We rent shelf-carrying robots to warehouses for their busy seasons. Units move from site to site and get hard use. We need a low robot that drives under a standing shelf, lifts it and carries it to a picker.

1. Load: 600 kg including the shelf, its centre up to 1.2 m above the floor and 50 mm off the robot's middle.
2. Shelves are 880 mm square, with 800 mm clear between the legs and a flat underside 300 mm above the floor. Lift the feet at least 30 mm clear, within 5 s.
3. Lanes follow a 1 m grid. Turn on the spot within one square, also under a standing shelf. A carried shelf must keep its heading meanwhile, or make a half turn within 5 s.
4. Laden, reach 2 m/s within 5 s, and stop from it within 3 m.
5. Keep driving grip on dry, dusty concrete with humps and dips of 10 mm.
6. Read our code labels on the floor and under each shelf's middle.
7. Fit our 48 V, 30 A docks. Their 40 x 26 mm nose has two sprung contacts 147 mm above the floor and 26 mm apart, and a pilot contact midway, 12 mm lower. Power flows only while the pilot touches.
8. Work 4 hours on a charge.
9. A fence keeps people out, and its gates stop the fleet. Inside it, stop for obstacles ahead. Emergency stops must be in reach at both ends.
10. Own mass at most 160 kg, for our tail lifts.
11. One fitter with hand tools and a jack changes a tyre or the battery on site. Damaged covers are replaced singly.
12. 1,500 a year, at a works cost of at most 6,500 euros.
13. The maker machines, cuts and bends sheet, welds, paints and assembles. It buys castings, forgings, extrusions, mouldings, rubber, gears, circuit boards and standard drives from regular suppliers.

---

**What a tall shelf asks of a low robot**

The payload puts 5.9 kN on the table. I aim at 144 kg for the robot, so 744 kg moves when laden. Reaching 2 m/s in 5 s takes 0.4 m/s2; I plan 0.5, which needs 744 × 0.5 = 372 N. For stops I plan 0.9 m/s2: 2²/(2 × 0.9) = 2.2 m, which leaves 0.8 m for reaction. That takes 670 N. The hardest case is pitching, because the load's centre is 1.2 m up and the whole robot must pass under 300 mm.

**Sharing out 275 mm of height**

The underside clears the floor by 25 mm. Above it come the chassis, the lift, a lift frame at 200, a slewing ring, the table and 5 mm pads, whose tops stand at 275 when lowered. A 60 mm stroke brings them to 335.

Both ends are arcs about the table's axis, so the robot turns within its own 950 mm length. It is about 704 mm wide over the foot of the rim and the flank screws, which leaves 48 mm to the legs on each side. The camera for the shelf's label needs the middle of the table, so no lifting column can stand there.

**Grip taken from the load**

Two driven wheels on the middle line let the robot spin. The obvious layout springs them down between fixed casters. At a friction of 0.5 a laden stop needs 670/0.5 = 1,340 N on the tyres, but the empty robot weighs only 1,410 N. Such springs would nearly lift it off its casters.

Instead, each drive wheel shares a rocker with a rear caster, and two more casters stand under the front. The rocker pivots 140 mm behind the axle. The tyres then bear 170/310 × 310/450 = 38% of the payload, about 1.1 kN each, and about 1.4 kN with their share of the robot.

A pivot 60 mm behind the axle would give 68%. But its pin would pass through the wheel, and the payload alone would tip back at 9.81 × 60/1,142 = 0.5 m/s2. At 140 mm that becomes 1.2. The rockers swing onto rubber buffers. Upward, a wheel has 2.8 degrees, which takes a hump of 0.0489 × 225 = 11 mm. Downward, the same angle would leave only 7.5 mm for a dip once 3.5 mm of wear has brought the wheels to 173 mm. So it has 3.7 degrees that way: 0.0646 × 225 = 14.5 mm, of which worn tyres leave 11.

**Wheel drives**

The 180 mm wheels have polyurethane tyres. Each is driven by a 750 W servo through a 14:1 right-angle reducer: 2.39 × 14 × 0.93 = 31 N m. The planned stop needs 670 × 0.09/2 = 30 N m. At 3,000 rpm the robot runs 2.02 m/s. The reducer is rated 100 N m, and its taper roller bearings carry the wheel.

**Lifting round an open centre**

Payload, frame and table come to about 6.4 kN. Four screw jacks would leave the centre free, but need four precision screws and nuts and a drive to keep them in step. The cost aim decides for a linkage that is mostly cut from plate. Two cross shafts carry four 35 mm cranks, four links push the frame up, and two couplers keep the shafts together. Four 20 mm posts guide the frame in bronze bushes. The links lean at most 5.5 degrees, so they push the frame sideways with only 0.6 kN.

The cranks swing 59 degrees each side of level. At level the load asks 6.4 × 35 = 224 N m. A 400 W servo, a 100:1 reducer and a 3:1 gear pair give 1.27 × 300 × 0.8 = 305 N m. The reducer's output carries 75 N m of its 110. Near the top of the swing the lever shrinks to about 15.5 mm, and the same torque could push with nearly 20 kN. So a screw head in a groove of the lift gear stops the cranks just past the frame's own stops, before dead centre.

**Turning the shelf**

A loaded 880 mm shelf has an inertia of about 77 kg m2. A half turn in 4 s, half of it speeding up, needs 77 × 0.785 = 60 N m plus friction. The lift's type of servo, through 25:1 and a 7:1 ring gear, gives 200 N m. Using one motor type for both axes keeps purchasing simple.

The reducer is 125 mm long and hangs from the frame at 200. A 120 mm motor in line below it would reach through the floor, so the motor stands beside it and drives by a toothed belt.

**Castings, plate and covers**

A 6 mm steel floor plate would weigh about 0.6 × 0.006 × 7,850 = 28 kg before any ribs. A ribbed A356 casting is estimated at 20 kg complete. At 1,500 a year sand casting suits its size. It asks for 1.5 degrees of draft and for raised pads, so that the floor between them stays as cast. Rockers and table are A356 castings too.

The lift frame is 12 mm steel plate, since it holds the slewing ring, the guides and the turning drive. The covers are mouldings: an ABS shell and two PC-ABS end bands, the parts that get knocked.

**Power, sight and stopping**

A 50.4 V, 39 Ah battery stands at the rear. The charging socket flares from 46 x 32 to about 104 x 84 mm to catch the dock's nose. Its pilot pin is 6 mm shorter than the power pins, so it makes last and breaks first.

One camera looks down through the chassis and one up through the table, each behind glass. Because the site is fenced, a plain obstacle scanner suffices, which saves the price and bulk of a safety-rated one. Its longest field is 3 m. Stop buttons, bumper strips and scanner feed a safety controller. It has the motors brake first and lets the spring brakes close afterwards.

The main looms run along the flanks, behind walls that part them from the tyres. Leads that cross the lift or a rocker's pivot are tied on both sides, with slack between.

**Building and repairing**

Posts and low electronics go into the chassis first, then the two drive units, assembled on the bench. The lift is also built on the bench and lowered onto posts and dowels. Ring, electronics, battery, looms, covers and table follow.

The shell's opening is 3 mm larger in radius than the table, so the shell lifts off past it. For a tyre, the fitter removes the shell, chocks the wheels on the other side, jacks up the tyre's side by about 160 mm with a toe jack that enters the 25 mm gap, in two lifts with blocks between, sets a stand under it and takes out six screws. The wheel moves 6 mm outward and drops through the floor. For the battery, shell and rear band come off, the socket bracket swings aside and two screws free the pack, which slides out backward.

**Against the brief**

1. Load: met by calculation against tipping, in reverse only at up to 0.3 m/s; the margin is to be tested. Strength and fatigue life in hard use have yet to be worked out for chassis, rockers and lift. With the load 50 mm aft, a stop in reverse lifts the front casters at about 1.0 m/s2, and a 10 mm hump takes 9.81 × 10/450 = 0.2 m/s2 of that. The 0.9 used forward would be too much. So the drives hold reverse to 0.3 m/s and brake there at only 0.5 m/s2, against 1.0 - 0.2 = 0.8; longer ways back start with a turn. With the load beyond about 50 + 0.3 × 1,142/9.81 = 85 mm aft, the body can still rock back onto its buffers. It then leans up to 3.7 degrees, and its rear edge comes down to 25 - 0.0646 × 328 = 4 mm above the floor. That stays open: if the buyer expects such loads, the pivots must move back.
2. Shelf fit and lift: met; 25 mm under the shelf, feet 35 mm clear less what the pads give, 4 s.
3. Turning: met; 950 mm circle, inside the 1 m square and the legs' inner corners at a radius of 400 × 1.414 = 566 mm; half turn in 4 s.
4. Speed and stop: met by calculation on new tyres; 2.02 m/s, which 1 mm of wear brings down to just under 2.0, 4 s to reach it, 2.2 m plus reaction. As the tyres wear, the controller lets the motors run at up to 3,100 rpm, enough down to 173 mm wheels; their torque there on a low battery is to be tested. Grip on dust is to be tested; with the load 50 mm forward, a stop leaves the tyres about 1.8 kN and needs a friction of 0.37.
5. Humps and dips: the rockers follow 11 mm, on new tyres and on ones worn to 173 mm. How the 65 mm casters climb a steep edge of that height is to be tested. From rest, the payload's 1.8 kN on the front pair asks for 1.8 × 23.5/22.5 = 1.9 kN of push at 10 mm, but the tyres grip with only 1.4: larger casters are needed, unless the buyer's humps are sloped. On a twisted floor one front caster can lift, but both drive wheels stay loaded.
6. Labels: a camera for each; reading at speed is to be tested.
7. Dock: met in shape and current, with at least 2.5 mm round the nose. Whether its charging voltage suits the 50.4 V battery is to be asked and tested; if not, the pack needs another cell count.
8. Four hours: to be tested. The battery allows 1,966/4 = 490 W on average.
9. Stops at both ends: met, though a carried shelf overhangs them by about 80 mm. Obstacles: to be tested. The field starts at the scanner, so 2.6 m would leave only about 0.15 s for reaction; 3 m adds 0.4/2 = 0.2 s but may bring needless stops. The fields for 1.5 and 1 m/s are 1.9 and 1 m, since 1.6 and 0.8 m would lack the same 0.2 s. In reverse only the bumper senses: the robot then runs on for 0.3²/(2 × 0.5) = 0.09 m, against 8 mm of rubber. It needs a rear scanner, unless the buyer allows such nudges.
10. Mass: not shown; 144 kg is the aim. Pieces and looms have to be added up against the 160.
11. Service: tyre and battery met in layout, to be tried by one fitter; single covers missed for the lenses and the scanner hood. A band comes off only after the shell, and its lenses and scanner hood are bonded in, so they are replaced with it. Screws or clips must take the glue's place. Where they find room behind the bands, clear of the light boards and within the mould's draw, has to be worked out.
12. Cost: not costed; suppliers' prices and the maker's hours are still to be gathered. The plate linkage, the shared motor type, sand castings and the plain scanner serve it.
13. Making: castings, mouldings, rubber, gears and boards are bought, and the rest suits the maker's shop, except zinc plating, silver plating and blackening, which need a supplier.

The model below still has the glued lenses and hood, the 65 mm casters and no rear scanner, and that must be settled before its release.

design.py (build123d, millimetres) builds the pieces and their assembly, and ends with product, the parts list, where each made piece names the folder of its shop programs. Its other words: bodies: what moves as one, the first standing still; joins: how the copies of a body hold; joints: a tree, each at 0 in the pose drawn; stops: copies that meet at the end of a range; loops: pins that close a linkage; couples: gears, screws, belts and cables; rolls: how it runs on the floor; order: each copy with the way it comes from, and how far; show: about six seconds of the product at work; along: threaded on before the wire is fixed; carries: the load of its use; yearly: how many are made in a year; spec: the ratings, loads, sizes and flows of such a product; drives: what moves each axis; tools: tool points with their payload; harnesses: wires and cables with their ends, holds and runs, cut to length. Part 1 of 5:

FILE: design.py
import functools
import math

from build123d import *


LOW = (Align.CENTER, Align.CENTER, Align.MIN)
HIGH = (Align.CENTER, Align.CENTER, Align.MAX)
CLEAR = {3: 3.4, 4: 4.5, 5: 5.5, 6: 6.6, 8: 9, 10: 11}  # clearance holes, ISO 273
SIDES = (-1, 1)
UP, DOWN, LEFT, RIGHT, REAR, FRONT = (0, 0, 1), (0, 0, -1), (-1, 0, 0), (1, 0, 0), (0, -1, 0), (0, 1, 0)
PITCH = {3: 0.5, 4: 0.7, 5: 0.8, 6: 1, 8: 1.25, 10: 1.5}
M5_WASHER = (5.3, 10, 1)  # ISO 7089


def polar(r, angle):
    return r * math.cos(math.radians(angle)), r * math.sin(math.radians(angle))


def circle_of(d, count, start=0):
    return [polar(d / 2, start + 360 * k / count) for k in range(count)]


def corners(x, y):
    return [(sx * x, sy * y) for sy in SIDES for sx in SIDES]


# ---- Skin. Forward is +y; both ends are arcs about the lift axis.
LENGTH, WIDTH, HEIGHT = 950, 702, 275
BASE_Z, SILL_Z, RIM_Z = 25, 44, 72  # underside of the chassis, foot of the shell's flanks, top of the rim
BASE_LIP = (0.8, 8)  # the step round the rim's foot: how far it stands out, height
END_R = 468  # of the ends, at the underside
END_LEAN, FLANK_LEAN = 0.05, 0.02  # inward, per mm of height
FLANK_R = 14000  # the flanks' crown, in plan
CORNER_R = (6, 30)  # at the underside and at full height
WALL, SEAM, BOND = 3, 0.6, 0.15  # of the covers, between them, and to what lies behind them
ROOT_R, THIN_ROOT_R = WALL / 2, 1  # inside corners of the mouldings, and of those with thinner walls
SHUT_OFF = 3  # lean of the faces on which a mould's halves meet
CREASE_Z, BROW_R, BROW_Z = 222, 430, 241  # the band's bevel runs from the crease to the brow
SEAM_R = 520  # of the seam between roof and band, in plan
ROOF_TOP, ROOF_FOOT = (339, 329, 271), (445, 540, 210)  # half axes in x and y, height
ROOF_BLEND = 9
OPENING_R = 339
ROOF_LIP = (22, 250, 335)  # stiffens the opening: depth, and the x between which it runs out
BROW_RIBS, BROW_RIB_T, BROW_RIB_Z, BROW_RIB_LAP = (22, 66, 110, 150, 186, 218), 1.8, 213, 7  # carry the roof's edge: x, thickness, foot, reach under the roof
FLANK_EDGE, FLANK_CORNER = [(215, SILL_Z), (287, 207), (300, 215), (600, 215), (600, SILL_Z)], 12  # y, z: where the shell's flank ends; radius of its corners
SHELL_LAP = (274, 12, 7, 1.4)  # ribs in the flanks reach down behind the bands' wings: y, reach, depth, thickness at the tip
SHOULDER = [(200, 242), (344.4, 220.4), (370, BASE_Z)]  # x, z: a band's upper corner follows the roof and its blend
LENS_LINE = [(222, 202, 5), (236, 219, 5), (285, 219, 300), (346, 208, 16), (349, 77, 12), (228, 77, 5), (230, 94, 5), (331, 94, 7), (327, 188, 7)]  # x, z, radius
LENS_BACK_Y, LENS_LIP, LENS_DEPTH, LENS_DRAFT = 297, 3, 4.8, 0.6
WINDOW_RAMP = (81, 9)  # height and slope of the floor in a window's outer corner, where the mould's halves meet
COVER_SCREW_Z, BAND_SCREW_ANGLE, FLANK_SCREW, COVER_HOLE = 82, 24.5, (195, 56), 6.6  # the holes for M5 leave room for the mouldings' shrinkage
# Under the shell, each corner of a band is screwed to the rim by a flange and to its corner panel by a tab
WING_SCREW, WING_FLANGE, WING_FLANGE_T = (337, 250), [(308, -348), (350, -348), (350, -239), (329.5, -239), (328.5, -292)], 3.6
BROW_SCREW_R, BROW_TAB, BROW_TAB_Z, BROW_TAB_T, TAB_DRAFT = 408, (20, 78, 9), 223.4, 3.2, 0.009  # tab: width, length behind and before its screw; draft per mm
STOP_ANGLE, STOP_Z, STOP_HOLE = 41, 147, 55
STOP_HEAD_H, STOP_STROKE, STOP_NOTCH = 49, 5.2, (3.2, 12.95)  # latched, the head still stands 7 out of the band; IEC 60947-5-1 notch, its width and reach
REAR_BUTTONS, FRONT_BUTTONS = [(35.8, 159), (33.5, 137)], [(35.5, 150)]  # angle from the centre line, height
BUTTON_HOLE = 19.2
VENT = (250, 114, 70, 2.5)  # slot under the rear buttons: x, z, width, height
MOUTH_W, MOUTH_H, MOUTH_Z = 104, 84, 143  # charging socket
THROAT_W, THROAT_H, THROAT_Y, SOCKET_Y, SOCKET_SCREW_X = 46, 32, 420, 402, 35
CHARGE_PINS = [(-13, 4), (13, 4), (0, -8)]  # plus, minus, pilot; from the mouth's centre
CHARGE_PIN_L, PILOT_PIN_L = 15, 9  # the pilot makes last and breaks first; the sprung, floating contacts are the dock's
RECESS_W, RECESS_H, RECESS_Z = 156, 54, 177  # scanner recess
HOOD_Y, HOOD_SCREWS = 436, [(x, RECESS_Z - 10 + z) for x, z in corners(69.5, 5.5)]
BUMPER_Z, BUMPER_H, BUMPER_ANGLE, BUMPER_LIP = 45, 18, 45.5, 2
RIBBON, RIBBON_ANGLE = (4, 10), 45  # the switch inside the bumper

# ---- Turntable
TABLE_R, TABLE_Z, TABLE_RIM = 336, 270, 12
TABLE_ANGLE = 6
PADS, PAD_R, PAD_GAP = 12, (229, 329), 14
HUB_COVER_R, HUB_COVER_H, HUB_SCREW_R, CHANNELS = 216, 4, 208, 6
HUB_ROOT_R = 0.7  # inside corners of its hollows, small so that the face doesn't sink over them
HUB_SLOT = (6, CLEAR[4])  # radial, under the screws' heads, for the scatter of the cover's shrinkage
FUNNEL_R, FUNNEL_THROAT_R, FUNNEL_Z = 100, 45, (196, 247)
PANE_D, PANE_T, PANE_SEAT = 98, 2, (98.6, 3)  # glass before each camera; its rebate
EYE_HOLES = circle_of(360, 3)  # M10, for lifting eyes, under the hub cover
SKIRT_R, SKIRT_T, SKIRT_Z = 332, 2, (198, 256)

# ---- Chassis
FLOOR_Z, DECK_Z, RIB_Z, SEAT_Z = 34, 40, 60, 61  # floor, milled pads, main ribs, seats of the posts and the lift bracket
RIM_WALL, RIB_X, RIB_W, DRAFT = 7, 120, 9, 1.5
DECK_BOSS_R = 6  # for M5; the floor feeds no thicker boss
FLANK_INSIDE = 338  # the rim goes on behind the shell's flanks
CAST_GAP = 2  # the covers bear on milled faces, and keep so far from raw ones; the seam round the shell's foot is as wide
REAR_POST_Y = -185
CROSS_RIBS = [(REAR_POST_Y, RIB_X), (58, RIB_X), (186, RIB_X), (250, RIB_X)]  # y, half length; the first braces the rear posts, the two in front carry the lift bracket
POST_RIBS = [(173, 186, 106, RIB_W + 1), (-240, 236, RIB_W + 1, 100)]  # brace the front posts, the left one beside the turntable's belt: x, y, width, length
BEAM_W, BEAM_Z = 20, 70  # joins the rockers' pivots, and carries the battery's keepers
RAIL_X, RAIL_Z = 95, RIM_Z + 1  # the battery slides out over the rim
SOCKET_DEPTH, SEAT_R, HEAD_ROOM, FOOT_ROOM = 12, 20, (15, 8), (18, 11)  # the posts' seats; counterbores of an M8 and an M10 head
WHEEL_WINDOW, CAMERA_WINDOW = (226, 314, 95), 92  # x from, x to, half length; diameter
WHEEL_WALL, REDUCER_DISH = (315, 321.5), (148, 56, 3)  # between tyre and loom: x from, x to; under a wheel's reducer: x from, length, depth
LUG_W, LUG_T, LUG_HEAD, WING_BOSS_R = 22, 8, 10, 7  # the covers' screw lugs, and their height above the screw
DOWEL_D, DOWEL_L = 6, 20  # ISO 2338 m6, half of it in each piece
DOWEL_HOLE = DOWEL_L / 2 + 2
DIAMOND = (5.98, 1, 35)  # the front pin of each pair, which lets the holes' distance scatter by 0.06: diameter, width of its lands, angle of its flanks
DIAMOND_SHANK = DOWEL_D + 0.02  # p6, so that it stays as it is turned when pressed in
EDGE_BREAK = 0.5  # of every machined opening in the underside
BUMPER_LEAD_ANGLE, GROMMET_D = 16, 8
CASTER_X, CASTER_Y, CASTER_H, CASTER_HOLES = 180, 310, 92, 70
CASTER_WHEEL, CASTER_TRAIL, SWIVEL_Z = 65, 18, 85
POCKET_R, POCKET_WALL, POCKET_Z = 62, 7, 102
EARTH_STRAP_AT = (80, -405)

# ---- Drive units. Their own z is the axle, outward from the rocker's inner face.
# The body stands on the pivots and the front casters; if it rocks back, the front buffers catch it and the rear casters take the load.
# Laden, the drives ramp at 0.5 m/s2 and are held to their rated current, which gives 0.9.
# In reverse they are held to 0.3 m/s and brake at 0.5. The motors may run at 3100 rpm, which keeps 2 m/s on wheels worn to 173.
TRACK, WHEEL_D, WHEEL_W, TYRE_T, WHEEL_WEB = 570, 180, 44, 6, 12
WHEEL_PCD, WHEEL_PILOT, WHEEL_PILOT_L, WHEEL_HOLES = 50, 32, 5, (104, 24)  # bolt circle; pilot; circle and size of the lightening holes
TYRE_KEY, TYRE_GROOVE, TYRE_FLUTES = 2.5, 12, (12, 16)  # the tyre is locked in the rim: depth; width of the groove; count and diameter of the flutes
AXLE_Z = WHEEL_D / 2
ROCKER_X, ROCKER_BACK, ROCKER_WEB, ROCKER_T = 246, 2, 12, 22  # its pads' place; from them to its back, the web's face and the tail's face
ROCKER_TOP, ROCKER_TAIL, ROCKER_CREST = 108, -330, (190, 24)  # height and end of the tail; length and rise of the crest behind the wheel drive
ARCH_R, ARCH_W = (94, 105), 57  # mudguard
CASTER_SEAT, CASTER_SEAT_T, ROCKER_CORNER = 100, 19.5, 414  # its side; thickness at the root; where it is cut back from the corner panel
CASTER_SEAT_EDGE_R, CASTER_SEAT_ROOT_R = 3, 8
PIVOT_Y, PIVOT_Z, ROCK, DIP = -140, 58, 2.8, 3.7  # a wheel's swing up and down, in degrees: takes a bump of 11, and a dip of 11 on tyres worn by 3.5
PIVOT_D, PIVOT_BOSS, PIVOT_BUSH = 20, (40, 50), (23, 16.5, 30, 1.5)  # boss: diameter, length; ISO 3547 bush: seat, length, flange and its thickness
PIVOT_GAP = (ROCKER_X - PIVOT_BUSH[3] - 0.1, ROCKER_X + PIVOT_BOSS[1] + PIVOT_BUSH[3] + 0.1)
PIVOT_LUGS, PIVOT_LUG_W = [(216, PIVOT_GAP[0] + 3, 78), (PIVOT_GAP[1] - 3, WHEEL_WALL[1], 80)], 38  # as cast: x from, x to, top
PIVOT_PIN_X, PIVOT_GROOVE = (226, 321), (310, 17, 7)  # the pin's ends; its set screw's groove: x, diameter, width
WHEEL_OUT = TRACK / 2 - ROCKER_X
WHEEL_FACE = WHEEL_OUT - WHEEL_W / 2  # the web is on the inner side: 6 outward, a wheel is off its pilot and drops through the floor
BUFFER_D, BUFFER_T, BUFFER_X, BUFFER_Y = 32, 4, 260, (-300, 116)
MOTOR_TILT, WHEEL_RATIO = 15, 14
BEVEL_NOSE, BEVEL_PCD, BEVEL_BACK, BEVEL_REACH = 80, 94, 45, 85  # pilot, bolt circle, motor's axis behind the face, motor's flange from the axle

# ---- Servo motors and planetary reducers
WHEEL_SERVO = dict(flange=80, spigot=70, pcd=90, screw=6, shaft=19, key=(6, 6, 20, 3.5), length=150)  # standard 80 mm servo flange
LIFT_SERVO = dict(flange=60, spigot=50, pcd=70, screw=5, shaft=14, key=(5, 5, 20, 3), length=120)  # standard 60 mm servo flange
TURN_SERVO = LIFT_SERVO
SERVO_FLANGE_T, OUTLETS, OUTLET_H = 8, (35, 12), 5  # power and encoder leads, from the motor's tail
PLANET_D, PLANET_PILOT, PLANET_PCD, PLANET_SHAFT = 80, 50, 66, 20
LIFT_PLANET = dict(length=105, shoulder=13, seat=32, ratio=100, key=(6, 6, 28, 3.5))
TURN_PLANET = dict(length=125, shoulder=17, seat=26, ratio=25, key=(6, 6, 20, 3.5))  # two stages, and the bearings of its input shaft
# The turntable's motor stands beside its reducer, and drives it one to one by an HTD 5M belt.
BELT_PITCH, BELT_L, BELT_W, BELT_BACK, BELT_CORD, BELT_ANGLE = 5, 270, 15, 1.7, 0.57, 81  # its back and its cords lie so far outside the pulleys
PULLEY_TEETH, PULLEY_L, PULLEY_FLANGE, PULLEY_GROOVE, PULLEY_AT = 20, 21, (36, 2.5), (3.2, 2.2), 18  # flange: diameter, thickness; groove: width, depth; its middle on the shaft
PULLEY_R, BELT_CENTRES = PULLEY_TEETH * BELT_PITCH / math.tau - BELT_CORD, (BELT_L - PULLEY_TEETH * BELT_PITCH) / 2
MOTOR_PLATE_T, MOTOR_PLATE_W, BELT_TAKE_UP, BELT_SLACK = 6, 66, 3, 10  # the plate slides on the reducer: outward to tension the belt, inward to pass it over a flange

# ---- Lift
STROKE, CRANK, BELL = 60, 35, 40  # the bell arm stands square to the crank
SWING = math.degrees(math.asin(STROKE / 2 / CRANK))  # each way from level
SHAFT_Y, SHAFT_Z, SHAFT_D, JOURNAL_D = (-79, 131), 115, 32, 25
LUG_Y, LUG_DROP, LUG_SCREW, LUG_FOOT, LUG_SEAT = 105, 23, 28, 17, (26, 88, 1)  # its seat is milled into the frame: width, length, depth
FRAME_Z, FRAME_T, FRAME_R, FRAME_HOLE_R = 200, 12, 164, 68
LINK_RUN, LINK_RISE = LUG_Y - SHAFT_Y[1] + polar(CRANK, SWING)[0], FRAME_Z + LUG_SEAT[2] - LUG_DROP - SHAFT_Z + STROKE / 2
LINK_L, COUPLER_L = math.hypot(LINK_RUN, LINK_RISE), SHAFT_Y[1] - SHAFT_Y[0]
BLOCK_X, BLOCK_T, BLOCK_W, BLOCK_SCREW, BLOCK_DOWEL = 57, 25, 68, 24, 11
BEARING_D, BEARING_W, BEARING_SEAT = 52, 15, 51.98  # 6205, in an N7 seat
BEARING_X = BLOCK_X + BLOCK_T - BEARING_W
CRANK_X, CRANK_T, LINK_X, LINK_T, COUPLER_X, COUPLER_T = 85, 25, 116, 15, 137, 10
SHAFT_END = CRANK_X + CRANK_T - 0.5
LINK_PIN = dict(seat=20, collar=26, reach=LINK_X - CRANK_X - CRANK_T, journal=20, width=LINK_T, bush=23, groove=19, clip=1.2)
COUPLER_PIN = dict(seat=16, collar=20, reach=COUPLER_X - CRANK_X - CRANK_T, journal=12, width=COUPLER_T, bush=14, groove=11.5, clip=1)
PRESS, RUN, END_PLAY = 0.04, 0.04, 0.3
WASHER_D, WASHER_T, COUNTERSINK = 29, 5, 13.44  # for an ISO 10642 M6
LIFT_MODULE, LIFT_TEETH, LIFT_GEAR_X, LIFT_GEAR_W, LIFT_HUB, MESH_ANGLE = 2.5, (54, 18), -54, 30, (56, 54), 15
LIFT_CENTRES = polar(LIFT_MODULE * sum(LIFT_TEETH) / 2, MESH_ANGLE)
LIFT_DRIVE = (-10, SHAFT_Y[1] + LIFT_CENTRES[0], SHAFT_Z + LIFT_CENTRES[1])  # middle of the reducer's face
BRACKET_T, BRACKET_W, BRACKET_H, BRACKET_WEB, BRACKET_AXIS = 40, 90, 123, 8, LIFT_DRIVE[2] - SEAT_Z  # the reducer's bracket; the teeth pull it up with 3.5 kN
BRACKET_X = BRACKET_T / 2 - BRACKET_WEB
BRACKET_HOLES = (11, 32)
LIFT_BRACKET_SCREWS, LIFT_BRACKET_DOWELS = [(BRACKET_X + x, y) for x, y in corners(*BRACKET_HOLES)], [(BRACKET_X, end * BRACKET_HOLES[1]) for end in SIDES]
BACKLASH = 0.15
GEAR_KEY, CRANK_KEY = (10, 8, 50, 5), (8, 7, CRANK_T, 4)  # DIN 6885: width, height, length, depth in the shaft
GEAR_CLIP = (30.3, 1.5)  # DIN 471 32: groove, thickness
# A cap screw in the front left block runs in a groove of the lift gear, and stops the drive just past each of the frame's stops, short of dead centre
LIMIT_R, LIMIT_GROOVE, LIMIT_SWING = 48, (17, 8), (60, 64)  # below the shaft; width and depth; of the cranks, below and above level
POSTS = [(-137, REAR_POST_Y), (137, REAR_POST_Y), (-240, 180), (240, 180)]  # guides, rests and top stops
GUIDE_PLAY, OVERTRAVEL = 0.08, 1  # the upper switch ends the stroke short of the stops
POST_D, POST_FOOT_D, SLEEVE_D, SLEEVE_SEAT, SLEEVE_Z, GUIDE_BUSH = 20, 32, 44, 40, 153, (24, 25)
POST_TOP = SLEEVE_Z + GUIDE_BUSH[1] + STROKE + OVERTRAVEL
SLEEVE_CLIP, SLEEVE_L = (37.5, 1.75), 65  # DIN 471 40, above the frame, takes the top stop's pull: groove, thickness
TAB_ANGLES, TAB_R, TAB_T = (53.5, 126.5, 233.5, 306.5), 312, 3
FUNNEL_FEET = 160  # circle of its three bosses

# ---- Slewing ring
RING_MODULE, RING_TEETH, TURN_DRIVE_ANGLE = 3, (133, 19), 150
TURN_DRIVE = polar(RING_MODULE * sum(RING_TEETH) / 2, TURN_DRIVE_ANGLE)
RACE_R, RING_BORE_R, RING_PCD, RING_BOLTS = 165, 136, (296, 360), (8, 12)
FRAME_TOP, RING_SEAT = FRAME_Z + FRAME_T, (RING_BORE_R - 0.04, RACE_R + 1, 2)  # milled into the frame: its pilot's radius, outer radius, depth
RING_Z, INNER_RING_H, RING_STEP, OUTER_RING_H = FRAME_TOP - RING_SEAT[2], 26, 7, 28
TABLE_SEAT_Z, TABLE_SEAT_R, TABLE_SKIN, TABLE_RIB_Z = RING_Z + RING_STEP + OUTER_RING_H, (158, 194), 7, 251
HOME_R, HOME_ANGLE, HOME_Z, HOME_SWITCH_H = 225, 66, 254, 36  # the target clears the switch and the pinion's washer by 2

# ---- Electrics
BATTERY, BATTERY_Y, BATTERY_FLANGE, BATTERY_TONGUE = (216, 228, 120), -260, 20, (110, 6.5)  # the flange behind is screwed down; the tongue in front lies under two keepers
WHEEL_DRIVE, WHEEL_DRIVE_AT = (88, 56, 34), (-165, 110)  # on the rocker, above its pivot: y, z
TWIN_DRIVE, TWIN_DRIVE_AT = (180, 75, 30), (0, 382)
CONVERTER, CONVERTER_AT = (84, 44, 28), (290, 205)
SAFETY, SAFETY_AT = (100, 44, 30), (-288, 205)
RESISTOR, RESISTOR_AT = (52, 34, 26), (141, 398)
COMPUTER, COMPUTER_AT = (80, 90, 30), (152, 322)
EAR, EAR_T = 6, 3  # the units' screws stand this far beyond their cases
SWITCHGEAR_H, STUD_PITCH, FOOT_PITCH = 44, 32, 62
FUSE_AT, CONTACTOR_AT = [(CASTER_X + side * 18, -314) for side in SIDES]
KEEPERS, KEEPER_Z = [(side * 35, -130) for side in SIDES], RAIL_Z + EAR_T + 0.2
TRAY_T, TRAY_Y, TRAY_X, TRAY_SCREWS = 2, (268, 382), 228, [(side * 218, y) for side in SIDES for y in (296, 324)]
STANDOFF, BOARD_T = 8, 1.6
CONTROL_BOARD, CONTROL_BOARD_AT = (180, 100), (0, 324)
POWER_BOARD, POWER_BOARD_AT = (100, 90), (-152, 324)
LIGHT_BOARD = (-88, 32, 56, 48, 70)  # arms' tips, inside and outside of the bar; half heights inside and outside
LIGHT_HOLES = corners(40, 58)
PANEL_R, PANEL_W, PANEL_SCREWS = 425, 100, (19, 35)  # corner panel; its foot screws outward and apart, clear of the stop's shroud
SCANNER_Y, SCANNER_HOLES = 408, 20
CAMERA_W, CAMERA_H, CAMERA_HOLES, BRIDGE_H, BRIDGE_SCREW = 44, 32, 15, 49, 88
SWITCH_X, SWITCH_FOOT = 163, (20, 16)
SWITCH_Y, SWITCH_Z = polar(BELL, SWING)[1], SHAFT_Z - polar(BELL, SWING)[0]  # where the front coupler pin stops

# ---- Bent sheet pieces: thickness, inner radius, width, middle line in x and z
PANEL_TOP = BROW_TAB_Z - BROW_TAB_T / 2 + TAB_DRAFT * (BROW_TAB[1] - BROW_TAB[0])
CORNER_PANEL = (4, 4, PANEL_W, [(27, 2), (-2, 2), *[(x, PANEL_TOP - DECK_Z - 2) for x in (-2, -26)]])
SOCKET_BRACKET = (4, 4, 110, [(28, 2), (-2, 2), (-2, 132)])
SOCKET_SEAT_Y, SOCKET_FOOT, SOCKET_SLIDE = 408, (17, 45), 3  # the socket reaches through the bracket, so that its terminals stand clear of the steel
SWITCH_BRACKET = (2, 2, 92, [(30, 1), (1, 1), (1, 68)])
CAMERA_BRIDGE = (2, 2, CAMERA_W, [(98, 1), (72, 1), (72, BRIDGE_H - 1), (-72, BRIDGE_H - 1), (-72, 1), (-98, 1)])
SHELF_Y, SHELF_Z, SHELF_FOOT = -375, 128, (14, 25)  # carries a fuse and a contactor above each rear caster
SHELF = (3, 3, 76, [(22, 1.5), (0, 1.5), (0, SHELF_Z - DECK_Z - 1.5), (-102, SHELF_Z - DECK_Z - 1.5)])

# ---- Nets on the control board's plugs, from pin 1 on
DRIVE_BUS = ["+24V", "GND", "STO_A", "STO_B", "HALT", "CAN_H", "CAN_L"]
WHEEL_BUS, TWIN_BUS = [*DRIVE_BUS, "WHEEL_BRAKES", "RELEASE"], [*DRIVE_BUS, "LIFT_BRAKES"]
LAMP, LIGHT = ["+24V", "GND"], ["+24V", "LIGHT"]
CONTROL_PLUGS = {
    "J1": {"converter": ["+24V_IN", "GND"]},
    "J2": {"right drive": [*WHEEL_BUS, "CREEP_R"], "left drive": ["CREEP_L"], "drive coil": ["DRIVE_ON", "GND"], "charge coil": ["+24V", "CHARGE_ON"]},
    "J3": {"rear stop": ["TEST_A", "STOP_A1", "TEST_B", "STOP_B1"], "rear bumper": ["BUMP_R", "GND"], "reset": [*LAMP, "+24V", "RESET_R"], "power": LAMP,
           "light 1": LIGHT, "light 2": LIGHT, "light 4": LIGHT, "pilot": ["PILOT"]},
    "J4": {"front stop": ["STOP_A1", "STOP_A2", "STOP_B1", "STOP_B2"], "front bumper": ["BUMP_F", "GND"], "resume": [*LAMP, "+24V", "RESET_F"], "light 3": LIGHT,
           "scanner": ["+24V", "GND", "CLEAR", "READY", "WARN", "FIELD_1", "FIELD_2", "NEAR"]},
    "J5": {"twin drive": TWIN_BUS},
    "J6": {"computer": ["+24V", "GND", "TX", "RX"]},
    "J7": {"lift high": ["+24V", "GND", "LIFT_HIGH"], "lift low": ["+24V", "GND", "LIFT_LOW"]},
    "J8": {"home": ["+24V", "GND", "HOME"]},
    "J9": {"safety": ["+24V", "GND", "TEST_A", "TEST_B", "STOP_A2", "STOP_B2", "CLEAR", "READY", "NEAR", "BUMP_F", "BUMP_R", "RESET_F", "RESET_R",
                      "ALIVE", "HALT", "STO_A", "STO_B", "DRIVE_ON", "WHEEL_BRAKES", "LIFT_BRAKES", "RELEASE", "CREEP_L", "CREEP_R"]},
}
CONTROL_PLUGS_AT = {"J1": (62, 2), "J2": (46, -16), "J3": (40, -34), "J4": (-61, 37), "J5": (56, 40), "J6": (78, 28), "J7": (50, 18), "J8": (14, -38), "J9": (-62, -26)}

# ---- Sockets of the bought units
PLUGS = {"XT30": (10.2, 5.2, 6), "XT60": (15.5, 8.2, 8), "XT90": (21, 10, 10), "Mega-Fit 2x3": (18.4, 13, 11), "JST XH 4": (12.3, 5.7, 5), "JST PH 5": (11.8, 4.5, 4.5),
         **{f"Micro-Fit 2x{n}": (3 * n + 0.9, 6.9, 6) for n in (2, 3, 4, 10, 12)}}  # width, height, depth in the socket
COLLAR = 2
SOCKETS = {  # plug, place on the case, way out, way along its row
    "Wheel drive": {name: (plug, (x, -WHEEL_DRIVE[1] / 2, WHEEL_DRIVE[2] / 2), REAR, UP) for name, plug, x in (
        ("control", "Micro-Fit 2x10", -34), ("motor", "Mega-Fit 2x3", -10), ("encoder", "Micro-Fit 2x3", 12), ("supply", "XT60", 34))},
    "Twin drive": {**{f"{axis} {name}": (plug, (side * x, -TWIN_DRIVE[1] / 2, 16), REAR, RIGHT) for axis, side in (("turn", -1), ("lift", 1))
                      for name, plug, x in (("motor", "Mega-Fit 2x3", 45), ("encoder", "Micro-Fit 2x3", 75))},
                   "supply": ("XT60", (-68, 24, TWIN_DRIVE[2]), UP, RIGHT), "control": ("Micro-Fit 2x4", (54, 24, TWIN_DRIVE[2]), UP, RIGHT), "resistor": ("XT30", (80, 24, TWIN_DRIVE[2]), UP, FRONT)},
    "Converter": {"supply": ("Micro-Fit 2x2", (-31, 0, CONVERTER[2]), UP, RIGHT)},
    "Safety controller": {"signals": ("Micro-Fit 2x12", (-40, 0, SAFETY[2]), UP, FRONT)},
    "Brake resistor": {},
    "Battery": {name: (plug, (x, -BATTERY[1] / 2, z), REAR, RIGHT) for name, plug, x, z in (("discharge", "XT90", -72, 77), ("charge", "XT90", 72, 77), ("data", "Micro-Fit 2x4", 72, 42))},
    "Computer": {name: (plug, (x, y, COMPUTER[2]), UP, RIGHT) for name, plug, x, y in (
        ("shelf camera", "JST PH 5", -26, -18), ("floor camera", "JST PH 5", 0, -18), ("control", "Micro-Fit 2x2", -30, 4), ("scanner", "Micro-Fit 2x3", -22, 20))},
    "Camera": {"USB": ("JST PH 5", (0, -CAMERA_W / 2, CAMERA_H / 2), REAR, RIGHT)},
    "Button": {"plug": ("JST XH 4", (0, 0, -28), DOWN, RIGHT)},
}

# ---- Where the looms are tied. Each screwed mount has its x, y and the bundle's heading.
TIE_MOUNT, TIE_BASE, TIE_TAP = (10, 15, 7), 2, 12  # length, width, height; under its screw; depth of a blind hole
LOOM_X, LOOM_Y = 330, (170, 45, -80, -170)
FLOOR_TIES = {**{f"{hand} flank {k}": (side * LOOM_X, y, 90) for hand, side in (("left", -1), ("right", 1)) for k, y in enumerate(LOOM_Y, 1)},
              "rear left": (-128, -408, 0), "rear power": (0, -386, 0), "rear right": (168, -410, 15),
              "rear signal 1": (70, -440, 10), "rear signal 2": (-70, -440, -10), "front edge": (-160, 394, 0), "lift switches": (240, 225, 45)}
RIB_TIES = {"lift motor": (RIB_X, 212, 0), "lift encoder": (RIB_X, 240, -27), "turn motor": (-98, CROSS_RIBS[3][0], 70), "turn encoder": (-72, CROSS_RIBS[3][0], 70),
            "floor camera 1": (2, CROSS_RIBS[1][0], 80), "floor camera 2": (45, CROSS_RIBS[2][0], 70)}
POCKET_TIES, TRAY_TIES = {"pocket": (-170, 256, 0), "floor camera 3": (166, 258, 0)}, {"tray": (200, 278, 0)}
UNDER_FRAME_TIES = {"turn motor, moving": (-140, 240, -50), "turn encoder, moving": (-144, 260, -5), "shelf camera, moving": (22, 84, 50)}
ON_FRAME_TIES = {"home, moving": (58, 236, -15)}
BRACKET_TIES = {"shelf camera": Plane((BRACKET_X, 28, BRACKET_H), FRONT, UP), "home switch": Plane((2, BRACKET_W / 2, BRACKET_H - 12), RIGHT, FRONT)}
PANEL_TIES, TIE_HOLE, TIE_SPAN = (65, 115, 179), 5, 12  # in sheet, a tie goes through a pair of holes: their heights, size, distance
DRIVE_TIE = (-18, 5)  # y and height of the tie lugs on a wheel drive


# ======== Shapes that several pieces share

def turned(profile):
    """A round piece about z from its half section (r, z)."""
    with BuildPart() as body:
        with BuildSketch(Plane.XZ):
            with BuildLine():
                Polyline(*profile, close=True)
            make_face()
        revolve(axis=Axis.Z)
    return body.part


def edges_at(body, axis, level):
    """The edges that lie at one level along an axis."""
    return body.edges().filter_by_position(axis, level - 0.001, level + 0.001)


def ring(bore, outer, height, lead=0):
    with BuildPart() as body:
        Cylinder(outer / 2, height, align=LOW)
        if lead:
            chamfer(body.edges().filter_by(GeomType.CIRCLE), lead)
        Hole(bore / 2)
    return body.part


def bent(thickness, radius, width, line):
    """A strip of sheet, bent along y."""
    with BuildPart() as strip:
        with BuildLine(Plane.XZ) as path:
            FilletPolyline(*line, radius=radius + thickness / 2)
        with BuildSketch(Plane((line[0][0], 0, line[0][1]), x_dir=(0, 1, 0), z_dir=(-1, 0, 0))):
            Rectangle(width, thickness)
        sweep(path=path.line)
    return strip.part


def gear_outline(module, teeth):
    """Involute teeth of 20 degrees, one of them on +x."""
    pitch = module * teeth / 2
    base, tip, root = pitch * math.cos(math.radians(20)), pitch + module, pitch - 1.25 * module
    involute = lambda r: math.degrees(math.tan(math.acos(min(base / r, 1))) - math.acos(min(base / r, 1)))
    half = lambda r: 90 / teeth - math.degrees(BACKLASH / 2 / pitch) + involute(pitch) - involute(r)
    radii = [max(base, root) + (tip - max(base, root)) * k / 4 for k in range(5)]
    edges = []
    for at in (360 * k / teeth for k in range(teeth)):
        for side in SIDES:
            edges.append(Edge.make_spline([Vector(*polar(r, at + side * half(r))) for r in radii]))
            if base > root:
                edges.append(Edge.make_line(polar(root, at + side * half(root)), polar(base, at + side * half(root))))
        edges.append(Edge.make_three_point_arc(*[polar(tip, at + k * half(tip)) for k in (-1, 0, 1)]))
        edges.append(Edge.make_three_point_arc(*[polar(root, at + a) for a in (half(root), 180 / teeth, 360 / teeth - half(root))]))
    return Face(Wire(edges))


def keyed_bore(d, key, angle=0):
    """A hub's bore with its DIN 6885 keyway."""
    with BuildSketch() as bore:
        Circle(d / 2)
        Rectangle(d / 2 + key[1] - key[3] + 0.3, key[0], rotation=angle, align=(Align.MIN, Align.CENTER))
    return bore.sketch


def key_seat(d, key, z):
    """Where a key lies in a shaft along z: on its +x side."""
    return Plane((d / 2 - key[3], 0, z), x_dir=(0, 0, 1), z_dir=(1, 0, 0)).location


# ======== Standard parts

def make_key(key):
    with BuildPart() as bar:
        with BuildSketch():
            SlotOverall(key[2], key[0])
        extrude(amount=key[1])
    return bar.part


@functools.cache
def make_screw(name):
    """ISO 4762, ISO 7380, ISO 10642, ISO 4026 and pan-head tapping screws."""
    kind, size = name.split()
    d, length = map(float, size.lstrip("M").split("x"))
    r = {3: 5.5, 4: 7, 5: 8.5, 6: 10, 8: 13, 10: 16}[d] / 2 if kind == "ISO4762" else 1.12 * d if kind == "ISO10642" else 0.95 * d if d < 6 else 0.875 * d
    top = {"ISO4762": d, "ISO7380": 0.55 * d, "ISO10642": 0, "ISO4026": 0, "TAPPING": 0.8 * d}[kind]
    with BuildPart() as screw:
        Cylinder(d / 2, length, align=HIGH)
        chamfer(screw.edges().sort_by(Axis.Z)[0], 0.1 * d)
        if top:
            Cylinder(r, top, align=LOW)
            fillet(screw.edges().sort_by(Axis.Z)[-1], 0.1 * d if kind == "ISO4762" else 0.46 * d)
        elif kind == "ISO10642":
            Cone(d / 2, r, r - d / 2, align=HIGH)
        with BuildSketch(Plane.XY.offset(top)):
            RegularPolygon(0.36 * d, 6)
        extrude(amount=-0.4 * d, mode=Mode.SUBTRACT)
    return screw.part


def make_dowel(d=DOWEL_D):
    with BuildPart() as dowel:
        Cylinder(d / 2, DOWEL_L, align=LOW)
        chamfer(dowel.edges().filter_by(GeomType.CIRCLE), 0.6)
    return dowel.part


def make_diamond_pin():
    """A dowel whose upper half bears only along x."""
    d, land, angle = DIAMOND
    slope = math.tan(math.radians(angle))
    x = (math.sqrt(d * d - land * land) + land / slope) / 2
    with BuildPart() as pin:
        add(make_dowel(DIAMOND_SHANK))
        with BuildSketch(Plane.XY.offset(DOWEL_L / 2)):
            Circle(DOWEL_D)
            with BuildSketch(mode=Mode.SUBTRACT):
                Circle(d / 2)
                Polygon((x, 0), (0, x * slope), (-x, 0), (0, -x * slope), align=None, mode=Mode.INTERSECT)
        extrude(amount=DOWEL_L, mode=Mode.SUBTRACT)
    return pin.part


def make_nut(d, flats, height):
    with BuildPart() as nut:
        with BuildSketch():
            RegularPolygon(flats / 2, 6, major_radius=False)
            Circle(d / 2, mode=Mode.SUBTRACT)
        extrude(amount=height)
    return nut.part


def make_hex_screw(d, length, flats, height):
    """ISO 4017."""
    with BuildPart() as screw:
        Cylinder(d / 2, length, align=HIGH)
        chamfer(screw.edges().sort_by(Axis.Z)[0], 0.1 * d)
        with BuildSketch():
            RegularPolygon(flats / 2, 6, major_radius=False)
        extrude(amount=height)
    return screw.part


def make_flange_nut():
    with BuildPart() as nut:
        add([make_nut(6, 10, 6), ring(6, 14.2, 1.1)])
    return nut.part


def make_circlip(groove, thickness):
    width = 1 + 0.08 * groove
    with BuildPart() as clip:
        with BuildSketch():
            with Locations((0, 0.2 * width)):
                Circle(groove / 2 + 0.8 * width)
            with Locations([polar(groove / 2 + 0.7 * width, -90 + side * 20) for side in SIDES]):
                Circle(0.8 * width)
                Circle(0.35 * width, mode=Mode.SUBTRACT)
            Circle(groove / 2, mode=Mode.SUBTRACT)
            Rectangle(0.16 * groove, groove, align=(Align.CENTER, Align.MAX), mode=Mode.SUBTRACT)
        extrude(amount=thickness)
    return clip.part


# ======== Skin

def end_r(z):
    return END_R - END_LEAN * (z - BASE_Z)


def flank_x(y, z):
    return WIDTH / 2 - FLANK_LEAN * (z - BASE_Z) - y * y / (2 * FLANK_R)


def radial(angle, r, z):
    """A plane that faces outward at the rear end; the angle runs from the centre line toward +x."""
    out = Vector(*polar(1, angle - 90))
    return Plane(out * r + Vector(0, 0, z), x_dir=(*polar(1, angle), 0), z_dir=out)


def plan(z, inset):
    """The body's outline at a height."""
    with BuildSketch(Plane.XY.offset(z)) as outline:
        Circle(end_r(z) - inset)
        for side in SIDES:
            with Locations(Location((side * (flank_x(0, z) - FLANK_R), 0), 90)):
                Circle(FLANK_R - inset, mode=Mode.INTERSECT)
        fillet(outline.vertices(), max(CORNER_R[0] + (CORNER_R[1] - CORNER_R[0]) * (z - BASE_Z) / (HEIGHT - BASE_Z) - inset, 2))
    return outline.sketch


@functools.cache
def walls(inset=0):
    with BuildPart() as body:
        loft([plan(BASE_Z, inset), plan(HEIGHT, inset)], ruled=True)
    return body.part


def roof_cone(inset):
    with BuildPart() as cone:
        for a, b, z in (ROOF_FOOT, ROOF_TOP):
            with BuildSketch(Plane.XY.offset(z - inset)):
                Ellipse(b - inset / 3, a - inset / 3, rotation=90)
        loft(ruled=True)
    return cone.part


@functools.cache
def roofed(inset=0):
    """The middle of the body: the flanks under an oval cone."""
    with BuildPart() as body:
        add(roof_cone(inset))
        extrude(body.faces().sort_by(Axis.Z)[0], ROOF_FOOT[2] - SILL_Z + 1)
        for z in (BASE_Z, HEIGHT):
            with BuildSketch(Plane.XY.offset(z)):
                Rectangle(WIDTH + 10, 2.5 * END_R)
                for side in SIDES:
                    with Locations(Location((side * (flank_x(0, z) - FLANK_R), 0), 90)):
                        Circle(FLANK_R - inset, mode=Mode.INTERSECT)
        loft(ruled=True, mode=Mode.INTERSECT)
        fillet([e for e in body.edges() if abs((e @ 0.5).X) > OPENING_R + 1 and (e @ 0.5).Z > CREASE_Z], ROOF_BLEND - inset)
    return body.part


@functools.cache
def bevelled(inset=0):
    """The ends of the body: the walls under the bands' bevel."""
    slope = (BROW_Z - CREASE_Z) / (end_r(CREASE_Z) - BROW_R)
    brow = BROW_Z - inset * math.hypot(1, slope)
    with BuildPart() as body:
        with BuildSketch(Plane.XZ):
            Polygon((0, BASE_Z + 10), (BROW_R + 60, BASE_Z + 10), (BROW_R + 60, brow - 60 * slope), (BROW_R - 20, brow + 20 * slope), (0, brow + 20 * slope), align=None)
        revolve(axis=Axis.Z)
        with BuildSketch(Plane.XZ.offset(FLANK_EDGE[2][0] - LENGTH)) as shoulders:
            Polygon(*SHOULDER[::-1], *[(-x, z) for x, z in SHOULDER], align=None)
            fillet(shoulders.vertices().group_by(Axis.Y)[1], ROOF_BLEND)
            offset(amount=LENGTH * math.tan(math.radians(1)) - inset, kind=Kind.INTERSECTION)
        extrude(amount=LENGTH + 200, taper=1, mode=Mode.INTERSECT)
        add(walls(inset), mode=Mode.INTERSECT)
    return body.part


@functools.cache
def band_room(gap=0):
    """The room behind the rear band, rounded along the crease."""
    with BuildPart() as room:
        add(bevelled(WALL + gap))
        fillet([e for e in room.edges() if all((e @ t).Y < -FLANK_EDGE[1][0] and CREASE_Z - 6.5 < (e @ t).Z < CREASE_Z for t in (0, 0.5, 1))], ROOT_R)
    return room.part


def flank_cuts(grow=0):
    with BuildPart() as cuts:
        for side in SIDES:
            with BuildSketch(Plane.YZ) as edge:
                Polygon(*[(side * (y + grow), z - grow) for y, z in FLANK_EDGE][::-side], align=None)
                fillet([v for v in edge.vertices() if v.Y > RIM_Z and abs(v.X) < END_R], FLANK_CORNER)
            extrude(amount=WIDTH, both=True)
    return cuts.part


def flank_notch(grow=0):
    """Where the shell's flanks reach down into the rim, drawn out across the robot."""
    with BuildPart() as notch:
        with BuildSketch(Plane.YZ) as outline:
            Polygon(*FLANK_EDGE[:2], *[(-y, z) for y, z in FLANK_EDGE[1::-1]], align=None)
            fillet(outline.vertices().group_by(Axis.Y)[0], FLANK_CORNER)
            if grow:
                offset(amount=grow)
        extrude(amount=WIDTH, both=True)
    return notch.part


def rim_share():
    """The part of the skin that is the chassis's."""
    with BuildPart() as share:
        Box(2 * WIDTH, 2 * LENGTH, RIM_Z + SEAM, align=LOW)
        add(flank_notch(), mode=Mode.SUBTRACT)
    return share.part


@functools.cache
def shell_share(grow=0):
    """The part of the skin that is the silver shell's."""
    with BuildPart() as share:
        with BuildSketch(Plane.XY.offset(BASE_Z)):
            Rectangle(WIDTH + 80, LENGTH)
            for side in SIDES:
                with Locations((0, side * (BROW_R - SEAM_R))):
                    Circle(SEAM_R + grow, mode=Mode.INTERSECT)
        extrude(amount=HEIGHT)
        add(flank_cuts(grow), mode=Mode.SUBTRACT)
    return share.part


@functools.cache
def lens_window(grow=0):
    """The C of the rear right light, drawn out along y."""
    with BuildPart() as window:
        with BuildSketch(Plane.XZ.offset(LENS_BACK_Y - grow)) as line:
            Polygon(*[(x, z) for x, z, _ in LENS_LINE[::-1]], align=None)
            for x, z, radius in LENS_LINE:
                fillet(line.vertices().sort_by_distance((x, z))[0], radius)
            if grow:
                offset(amount=grow)
        extrude(amount=125, taper=LENS_DRAFT)
    return window.part


def roof_lip():
    top, (depth, full, end) = ROOF_TOP[2] - WALL, ROOF_LIP
    with BuildPart() as lip:
        add(turned([(OPENING_R + 0.1, top), (OPENING_R + 0.5, top - depth), (OPENING_R + 7, top - depth), (OPENING_R + 7, top - 3)]))
        with BuildPart(mode=Mode.SUBTRACT) as room:
            add(roof_cone(WALL - 0.1))
            add(turned([(0, ROOF_FOOT[2]), (OPENING_R + 2, ROOF_FOOT[2]), (OPENING_R + 3.2, HEIGHT), (0, HEIGHT)]), rotation=(0, 0, 90), mode=Mode.SUBTRACT)
            fillet(room.edges().filter_by_position(Axis.Z, top - depth, HEIGHT), ROOT_R)
        with BuildSketch(Plane.XZ):
            Polygon((-end, top), (-full, top - depth), (full, top - depth), (end, top), align=None)
        extrude(amount=LENGTH, both=True, mode=Mode.INTERSECT)
    return lip.part


def lap_ribs():
    (y, reach, depth, tip), ((y0, z0), (y1, z1)) = SHELL_LAP, FLANK_EDGE[:2]
    seam = z0 + (z1 - z0) * (y + tip - y0) / (y1 - y0)
    face, low, root = flank_x(y, seam) - WALL - 0.1, seam - reach, tip + 2 * TAB_DRAFT * (HEIGHT - seam + reach)
    with BuildPart() as laps:
        with BuildSketch(Plane.YZ):
            with Locations([(end * y, 0) for end in SIDES]):
                Polygon((-tip / 2, low), (tip / 2, low), (root / 2, HEIGHT), (-root / 2, HEIGHT), align=None)
        extrude(amount=WIDTH)
        with BuildSketch(Plane.XZ):
            Polygon((face - depth + 2, low), (face - 0.3, low), (face, seam), (face + 1, seam), (face + 1, HEIGHT), (face - depth - 2, HEIGHT), align=None)
        extrude(amount=LENGTH, both=True, mode=Mode.INTERSECT)
        add(roofed(1), mode=Mode.INTERSECT)
        mirror(about=Plane.YZ)
    return laps.part


def make_shell():
    with BuildPart() as shell:
        add(roofed())
        add(roofed(WALL), mode=Mode.SUBTRACT)
        add(shell_share(), mode=Mode.INTERSECT)
        add(rim_share(), mode=Mode.SUBTRACT)
        add([roof_lip(), lap_ribs()])
        Cylinder(OPENING_R, HEIGHT, align=LOW, rotation=(0, 0, 90), mode=Mode.SUBTRACT)
        with BuildSketch(Plane.YZ):
            with Locations([(side * FLANK_SCREW[0], FLANK_SCREW[1]) for side in SIDES]):
                Circle(COVER_HOLE / 2)
        extrude(amount=WIDTH, both=True, mode=Mode.SUBTRACT)
    return shell.part


def band_holes(buttons):
    """Angle, height and diameter of each hole that is drilled square to a band."""
    return [(STOP_ANGLE, STOP_Z, STOP_HOLE), *[(a, z, BUTTON_HOLE) for a, z in buttons], *[(side * BAND_SCREW_ANGLE, COVER_SCREW_Z, COVER_HOLE) for side in SIDES]]


def brow_rib(x):
    seam = SEAM_R - BROW_R - math.sqrt(SEAM_R ** 2 - x ** 2)
    top = max(at.Z for at, _ in roofed(WALL).find_intersection_points(Axis((x, seam, 0), UP))) - 0.1
    wall = WALL - 1 - math.sqrt(end_r(BROW_RIB_Z) ** 2 - x ** 2)
    with BuildPart() as rib:
        for y, low, width in ((wall, BROW_RIB_Z, BROW_RIB_T + 0.2), (seam + BROW_RIB_LAP, top - 5, BROW_RIB_T - 0.4)):
            with BuildSketch(Plane.XZ.offset(-y)):
                with Locations((x, low)):
                    Rectangle(width, top + 0.01 * (seam - y) - low, align=(Align.CENTER, Align.MIN))
        loft(ruled=True)
        add(bevelled(1), mode=Mode.INTERSECT)
    return rib.part


WING_FLANGE_Z = RIM_Z + SEAM + WING_FLANGE_T / 2
WING_SEAT_Z = RIM_Z + SEAM - TAB_DRAFT * (WING_FLANGE[0][1] + WING_SCREW[1] + WING_BOSS_R)
BROW_SCREW = polar(BROW_SCREW_R, STOP_ANGLE - 90)
BAND_SCREWS = [(side * x, y, z) for side in SIDES for x, y, z in (  # under their heads
    (WING_SCREW[0], -WING_SCREW[1], 2 * WING_FLANGE_Z - WING_SEAT_Z), (*BROW_SCREW, BROW_TAB_Z + BROW_TAB_T / 2 - TAB_DRAFT * (BROW_TAB[1] - 5)))]

def band_tab(outline, z, thickness, cove=0):
    """A level plate inside a band; it thins toward the mould's core. cove: the radius between its top and the wall."""
    root, tip = min(y for _, y in outline), max(y for _, y in outline)
    thin = thickness - 2 * TAB_DRAFT * (tip - root)
    with BuildPart() as tab:
        with BuildSketch(Plane.YZ):
            Polygon((root, z + thickness / 2 + 0.8 * cove), (root, z - thickness / 2), (tip, z - thin / 2), (tip, z + thin / 2 + 0.8 * cove), align=None)
        extrude(amount=WIDTH)
        with BuildSketch():
            Polygon(*outline, align=None)
        extrude(amount=HEIGHT, mode=Mode.INTERSECT)
        add(bevelled(1), mode=Mode.INTERSECT)
        if cove:
            with BuildPart(mode=Mode.SUBTRACT) as room:
                split(walls(WALL - 0.05), Plane((0, root, z + thickness / 2), z_dir=(0, TAB_DRAFT, 1)))
                split(bisect_by=Plane.YZ.offset(min(x for x, _ in outline) - 10))
                fillet(room.faces().sort_by(Axis.Z)[0].edges().sort_by(Axis.X)[1:], cove)
    return tab.part


@functools.cache
def band_tabs():
    (x, y), (width, behind, before) = BROW_SCREW, BROW_TAB
    with BuildPart() as tabs:
        add(band_tab(WING_FLANGE, WING_FLANGE_Z, WING_FLANGE_T, THIN_ROOT_R))
        add(band_tab([(x - width, y - behind), (x + width / 2 + 1, y - behind), (x + width / 2, y + before), (x - width / 2, y + before)], BROW_TAB_Z, BROW_TAB_T))
        mirror(about=Plane.YZ)
    return tabs.part


def window_parting():
    """The core's side of the parting in a light's window."""
    return inside_return(0.1, SHUT_OFF)


def light_opening():
    top, slope = WINDOW_RAMP
    with BuildPart() as opening:
        add(lens_window())
        with BuildPart(mode=Mode.SUBTRACT):
            with Locations(Location((0, -LENS_BACK_Y, top), (slope, 0, 0))):
                Box(LENGTH, 60, 10, align=HIGH)
            add(window_parting(), mode=Mode.SUBTRACT)
    return opening.part


@functools.cache
def band():
    """What both end bands share, drawn at the rear."""
    with BuildPart() as skin:
        add(bevelled())
        add(band_room(), mode=Mode.SUBTRACT)
        with Locations((0, -END_R, RIM_Z + SEAM)):
            Box(LENGTH, END_R + 100, HEIGHT, align=LOW, mode=Mode.INTERSECT)
        add(shell_share(SEAM), mode=Mode.SUBTRACT)
        add(light_opening(), mode=Mode.SUBTRACT)
        mirror(light_opening(), Plane.YZ, mode=Mode.SUBTRACT)
        add([brow_rib(side * x) for side in SIDES for x in BROW_RIBS])
        add(band_tabs())
    return skin.part


def band_windows(windows):
    """The openings (x, z, width, height) that a band's mould forms."""
    with BuildPart() as openings:
        for x, z, width, height in windows:
            with Locations((x, -math.sqrt(END_R ** 2 - x ** 2), z)):
                Box(width, 80, height)
    return openings.part


def pierced_band(windows, buttons):
    with BuildPart() as cover:
        add(band())
        add(band_windows(windows), mode=Mode.SUBTRACT)
        for angle, z, d in band_holes(buttons):
            with Locations(radial(angle, end_r(z), z)):
                Cylinder(d / 2, 16, mode=Mode.SUBTRACT)
        with Locations(BAND_SCREWS):
            Cylinder(COVER_HOLE / 2, 8, mode=Mode.SUBTRACT)
    return cover.part


REAR_WINDOWS, FRONT_WINDOWS = [(0, MOUTH_Z, MOUTH_W, MOUTH_H), VENT], [(0, RECESS_Z, RECESS_W, RECESS_H)]


def make_rear_band():
    return pierced_band(REAR_WINDOWS, REAR_BUTTONS)


def make_front_band():
    return pierced_band(FRONT_WINDOWS, FRONT_BUTTONS)


def inside_return(play, draft=LENS_DRAFT):
    """What can pass inside a band's return on its way along y."""
    with BuildPart() as passage:
        with BuildSketch(Plane.XZ.offset(LENS_BACK_Y - LENS_LIP)):
            Polygon((0, BASE_Z), *[(flank_x(LENS_BACK_Y, z) - WALL - play, z) for z in (BASE_Z, HEIGHT)], (0, HEIGHT), align=None)
        extrude(amount=135, taper=draft)
    return passage.part


def lens_front():
    """All that lies behind the lens's face."""
    with BuildPart() as front:
        add(inside_return(0.45))
        add(walls(0) & lens_window(-0.3), mode=Mode.INTERSECT)
        add(band_room(BOND) & lens_window(LENS_LIP))  # lip that is bonded behind the band
        with Locations((WING_FLANGE[0][0] - 12, 0, WING_FLANGE_Z + (WING_FLANGE_T + THIN_ROOT_R) / 2)):  # it stops above the band's flange
            Box(WIDTH, LENGTH, RIM_Z, align=(Align.MIN, Align.CENTER, Align.MAX), mode=Mode.SUBTRACT)
    return front.part


def lens_back():
    """The room behind the lens; it leans in along the return."""
    with BuildPart() as back:
        add(walls(LENS_DEPTH))
        add(inside_return(LENS_DEPTH - WALL, SHUT_OFF), mode=Mode.INTERSECT)
    return back.part


@functools.cache
def make_right_lens():
    with BuildPart() as lens:
        add(lens_front())
        add(lens_back(), mode=Mode.SUBTRACT)
    return lens.part


def make_left_lens():
    with BuildPart() as lens:
        mirror(make_right_lens(), Plane.YZ)
    return lens.part


def bumper_section(angle):
    """The upper half of the strip, with the lip by which it is bonded."""
    back, top = end_r(BUMPER_Z + BUMPER_H / 2), BUMPER_Z + BUMPER_H / 2
    with BuildSketch(Plane.XZ.rotated((0, 0, angle - 90))) as section:
        Polygon((back - 1, BUMPER_Z), (LENGTH / 2, BUMPER_Z), (LENGTH / 2, top - 1), (back + BUMPER_LIP, top), (back + BUMPER_LIP, top + BUMPER_LIP), (back - 1, top + BUMPER_LIP), align=None)
        fillet(section.vertices().group_by(Axis.X)[-1].sort_by(Axis.Y)[-1], 6)
    return section.sketch


def ribbon_channel():
    with BuildPart() as channel:
        with Locations((0, 0, BUMPER_Z)):
            Cylinder(end_r(BUMPER_Z) + RIBBON[0], RIBBON[1])
            Box(2 * polar(end_r(BUMPER_Z) + RIBBON[0] + 1, RIBBON_ANGLE)[1], LENGTH, RIBBON[1], mode=Mode.INTERSECT)
    return channel.part


def make_bumper():
    with BuildPart() as bumper:
        revolve(bumper_section(-BUMPER_ANGLE), Axis.Z, 2 * BUMPER_ANGLE)
        mirror(about=Plane.XY.offset(BUMPER_Z))
        for side in SIDES:
            revolve(bumper_section(side * BUMPER_ANGLE), Axis((0, 0, BUMPER_Z), polar(-side, side * BUMPER_ANGLE - 90)), 180)
        add([turned([(0, 0), (end_r(0), 0), (end_r(RIM_Z), RIM_Z), (0, RIM_Z)]), ribbon_channel()], mode=Mode.SUBTRACT)
    return bumper.part


def make_pad():
    with BuildPart() as pad:
        with BuildSketch() as field:
            Circle(PAD_R[1])
            Circle(PAD_R[0], mode=Mode.SUBTRACT)
            with Locations((0, PAD_GAP / 2 / math.sin(math.pi / PADS))):
                Polygon((0, 0), polar(LENGTH, 90 - 180 / PADS), polar(LENGTH, 90 + 180 / PADS), align=None, mode=Mode.INTERSECT)
            fillet(field.vertices(), 4)
        extrude(amount=HEIGHT - TABLE_Z)
    return pad.part


def make_ribbon_switch():
    with BuildPart() as ribbon:
        with BuildSketch(Plane.XZ.rotated((0, 0, -90 - RIBBON_ANGLE))):
            face, (low, high) = end_r(BUMPER_Z) + RIBBON[0], [BUMPER_Z + side * (RIBBON[1] / 2 - 0.1) for side in SIDES]
            Polygon((end_r(low), low), (face, low), (face, high), (end_r(high), high), align=None)
        revolve(axis=Axis.Z, revolution_arc=2 * RIBBON_ANGLE)
    return ribbon.part


def flare(rows, z, grow=0, floor=0):
    """A rounded box along -y through rows of (distance from the lift axis, width, height); floor: the radius round its first row."""
    with BuildPart() as body:
        for y, w, h in rows:
            with BuildSketch(Plane.XZ.offset(y)):
                with Locations((0, z)):
                    RectangleRounded(w + 2 * grow, h + 2 * grow, 2 + grow)
        loft(ruled=True)
        if floor:
            fillet(edges_at(body, Axis.Y, -rows[0][0]), floor)
    return body.part


def socket_room():
    return flare([(SOCKET_Y + WALL, THROAT_W - 1, THROAT_H - 1), (THROAT_Y, THROAT_W, THROAT_H), (END_R - 5, MOUTH_W + 9, MOUTH_H + 5)], MOUTH_Z, floor=ROOT_R)


def socket_body():
    with BuildPart() as body:
        add(flare([(SOCKET_Y, THROAT_W - 1, THROAT_H - 1), (THROAT_Y - 1, THROAT_W, THROAT_H), (END_R - 6, MOUTH_W + 9, MOUTH_H + 5)], MOUTH_Z, 2.5))
        with BuildSketch(Plane.XZ.offset(SOCKET_SEAT_Y)):  # screw bosses
            with Locations([(side * SOCKET_SCREW_X, MOUTH_Z) for side in SIDES]):
                Circle(3.9)
        extrude(amount=30, taper=-0.5)
        with Locations([Plane((side * SOCKET_SCREW_X, -SOCKET_SEAT_Y, MOUTH_Z), z_dir=(0, -1, 0)) for side in SIDES]):
            add(turned([(0, 0), (1.65, 0), (1.4, 23), (0, 23)]), mode=Mode.SUBTRACT)
        with BuildSketch(Plane.XZ.offset(SOCKET_Y)):
            with Locations([(x, MOUTH_Z + z) for x, z in CHARGE_PINS]):
                Circle(2.6)
        extrude(amount=WALL, mode=Mode.SUBTRACT)
    return body.part


def make_charge_socket():
    with BuildPart() as socket:
        add(socket_body())
        add(socket_room(), mode=Mode.SUBTRACT)
        add(walls(WALL + SEAM), mode=Mode.INTERSECT)
    return socket.part
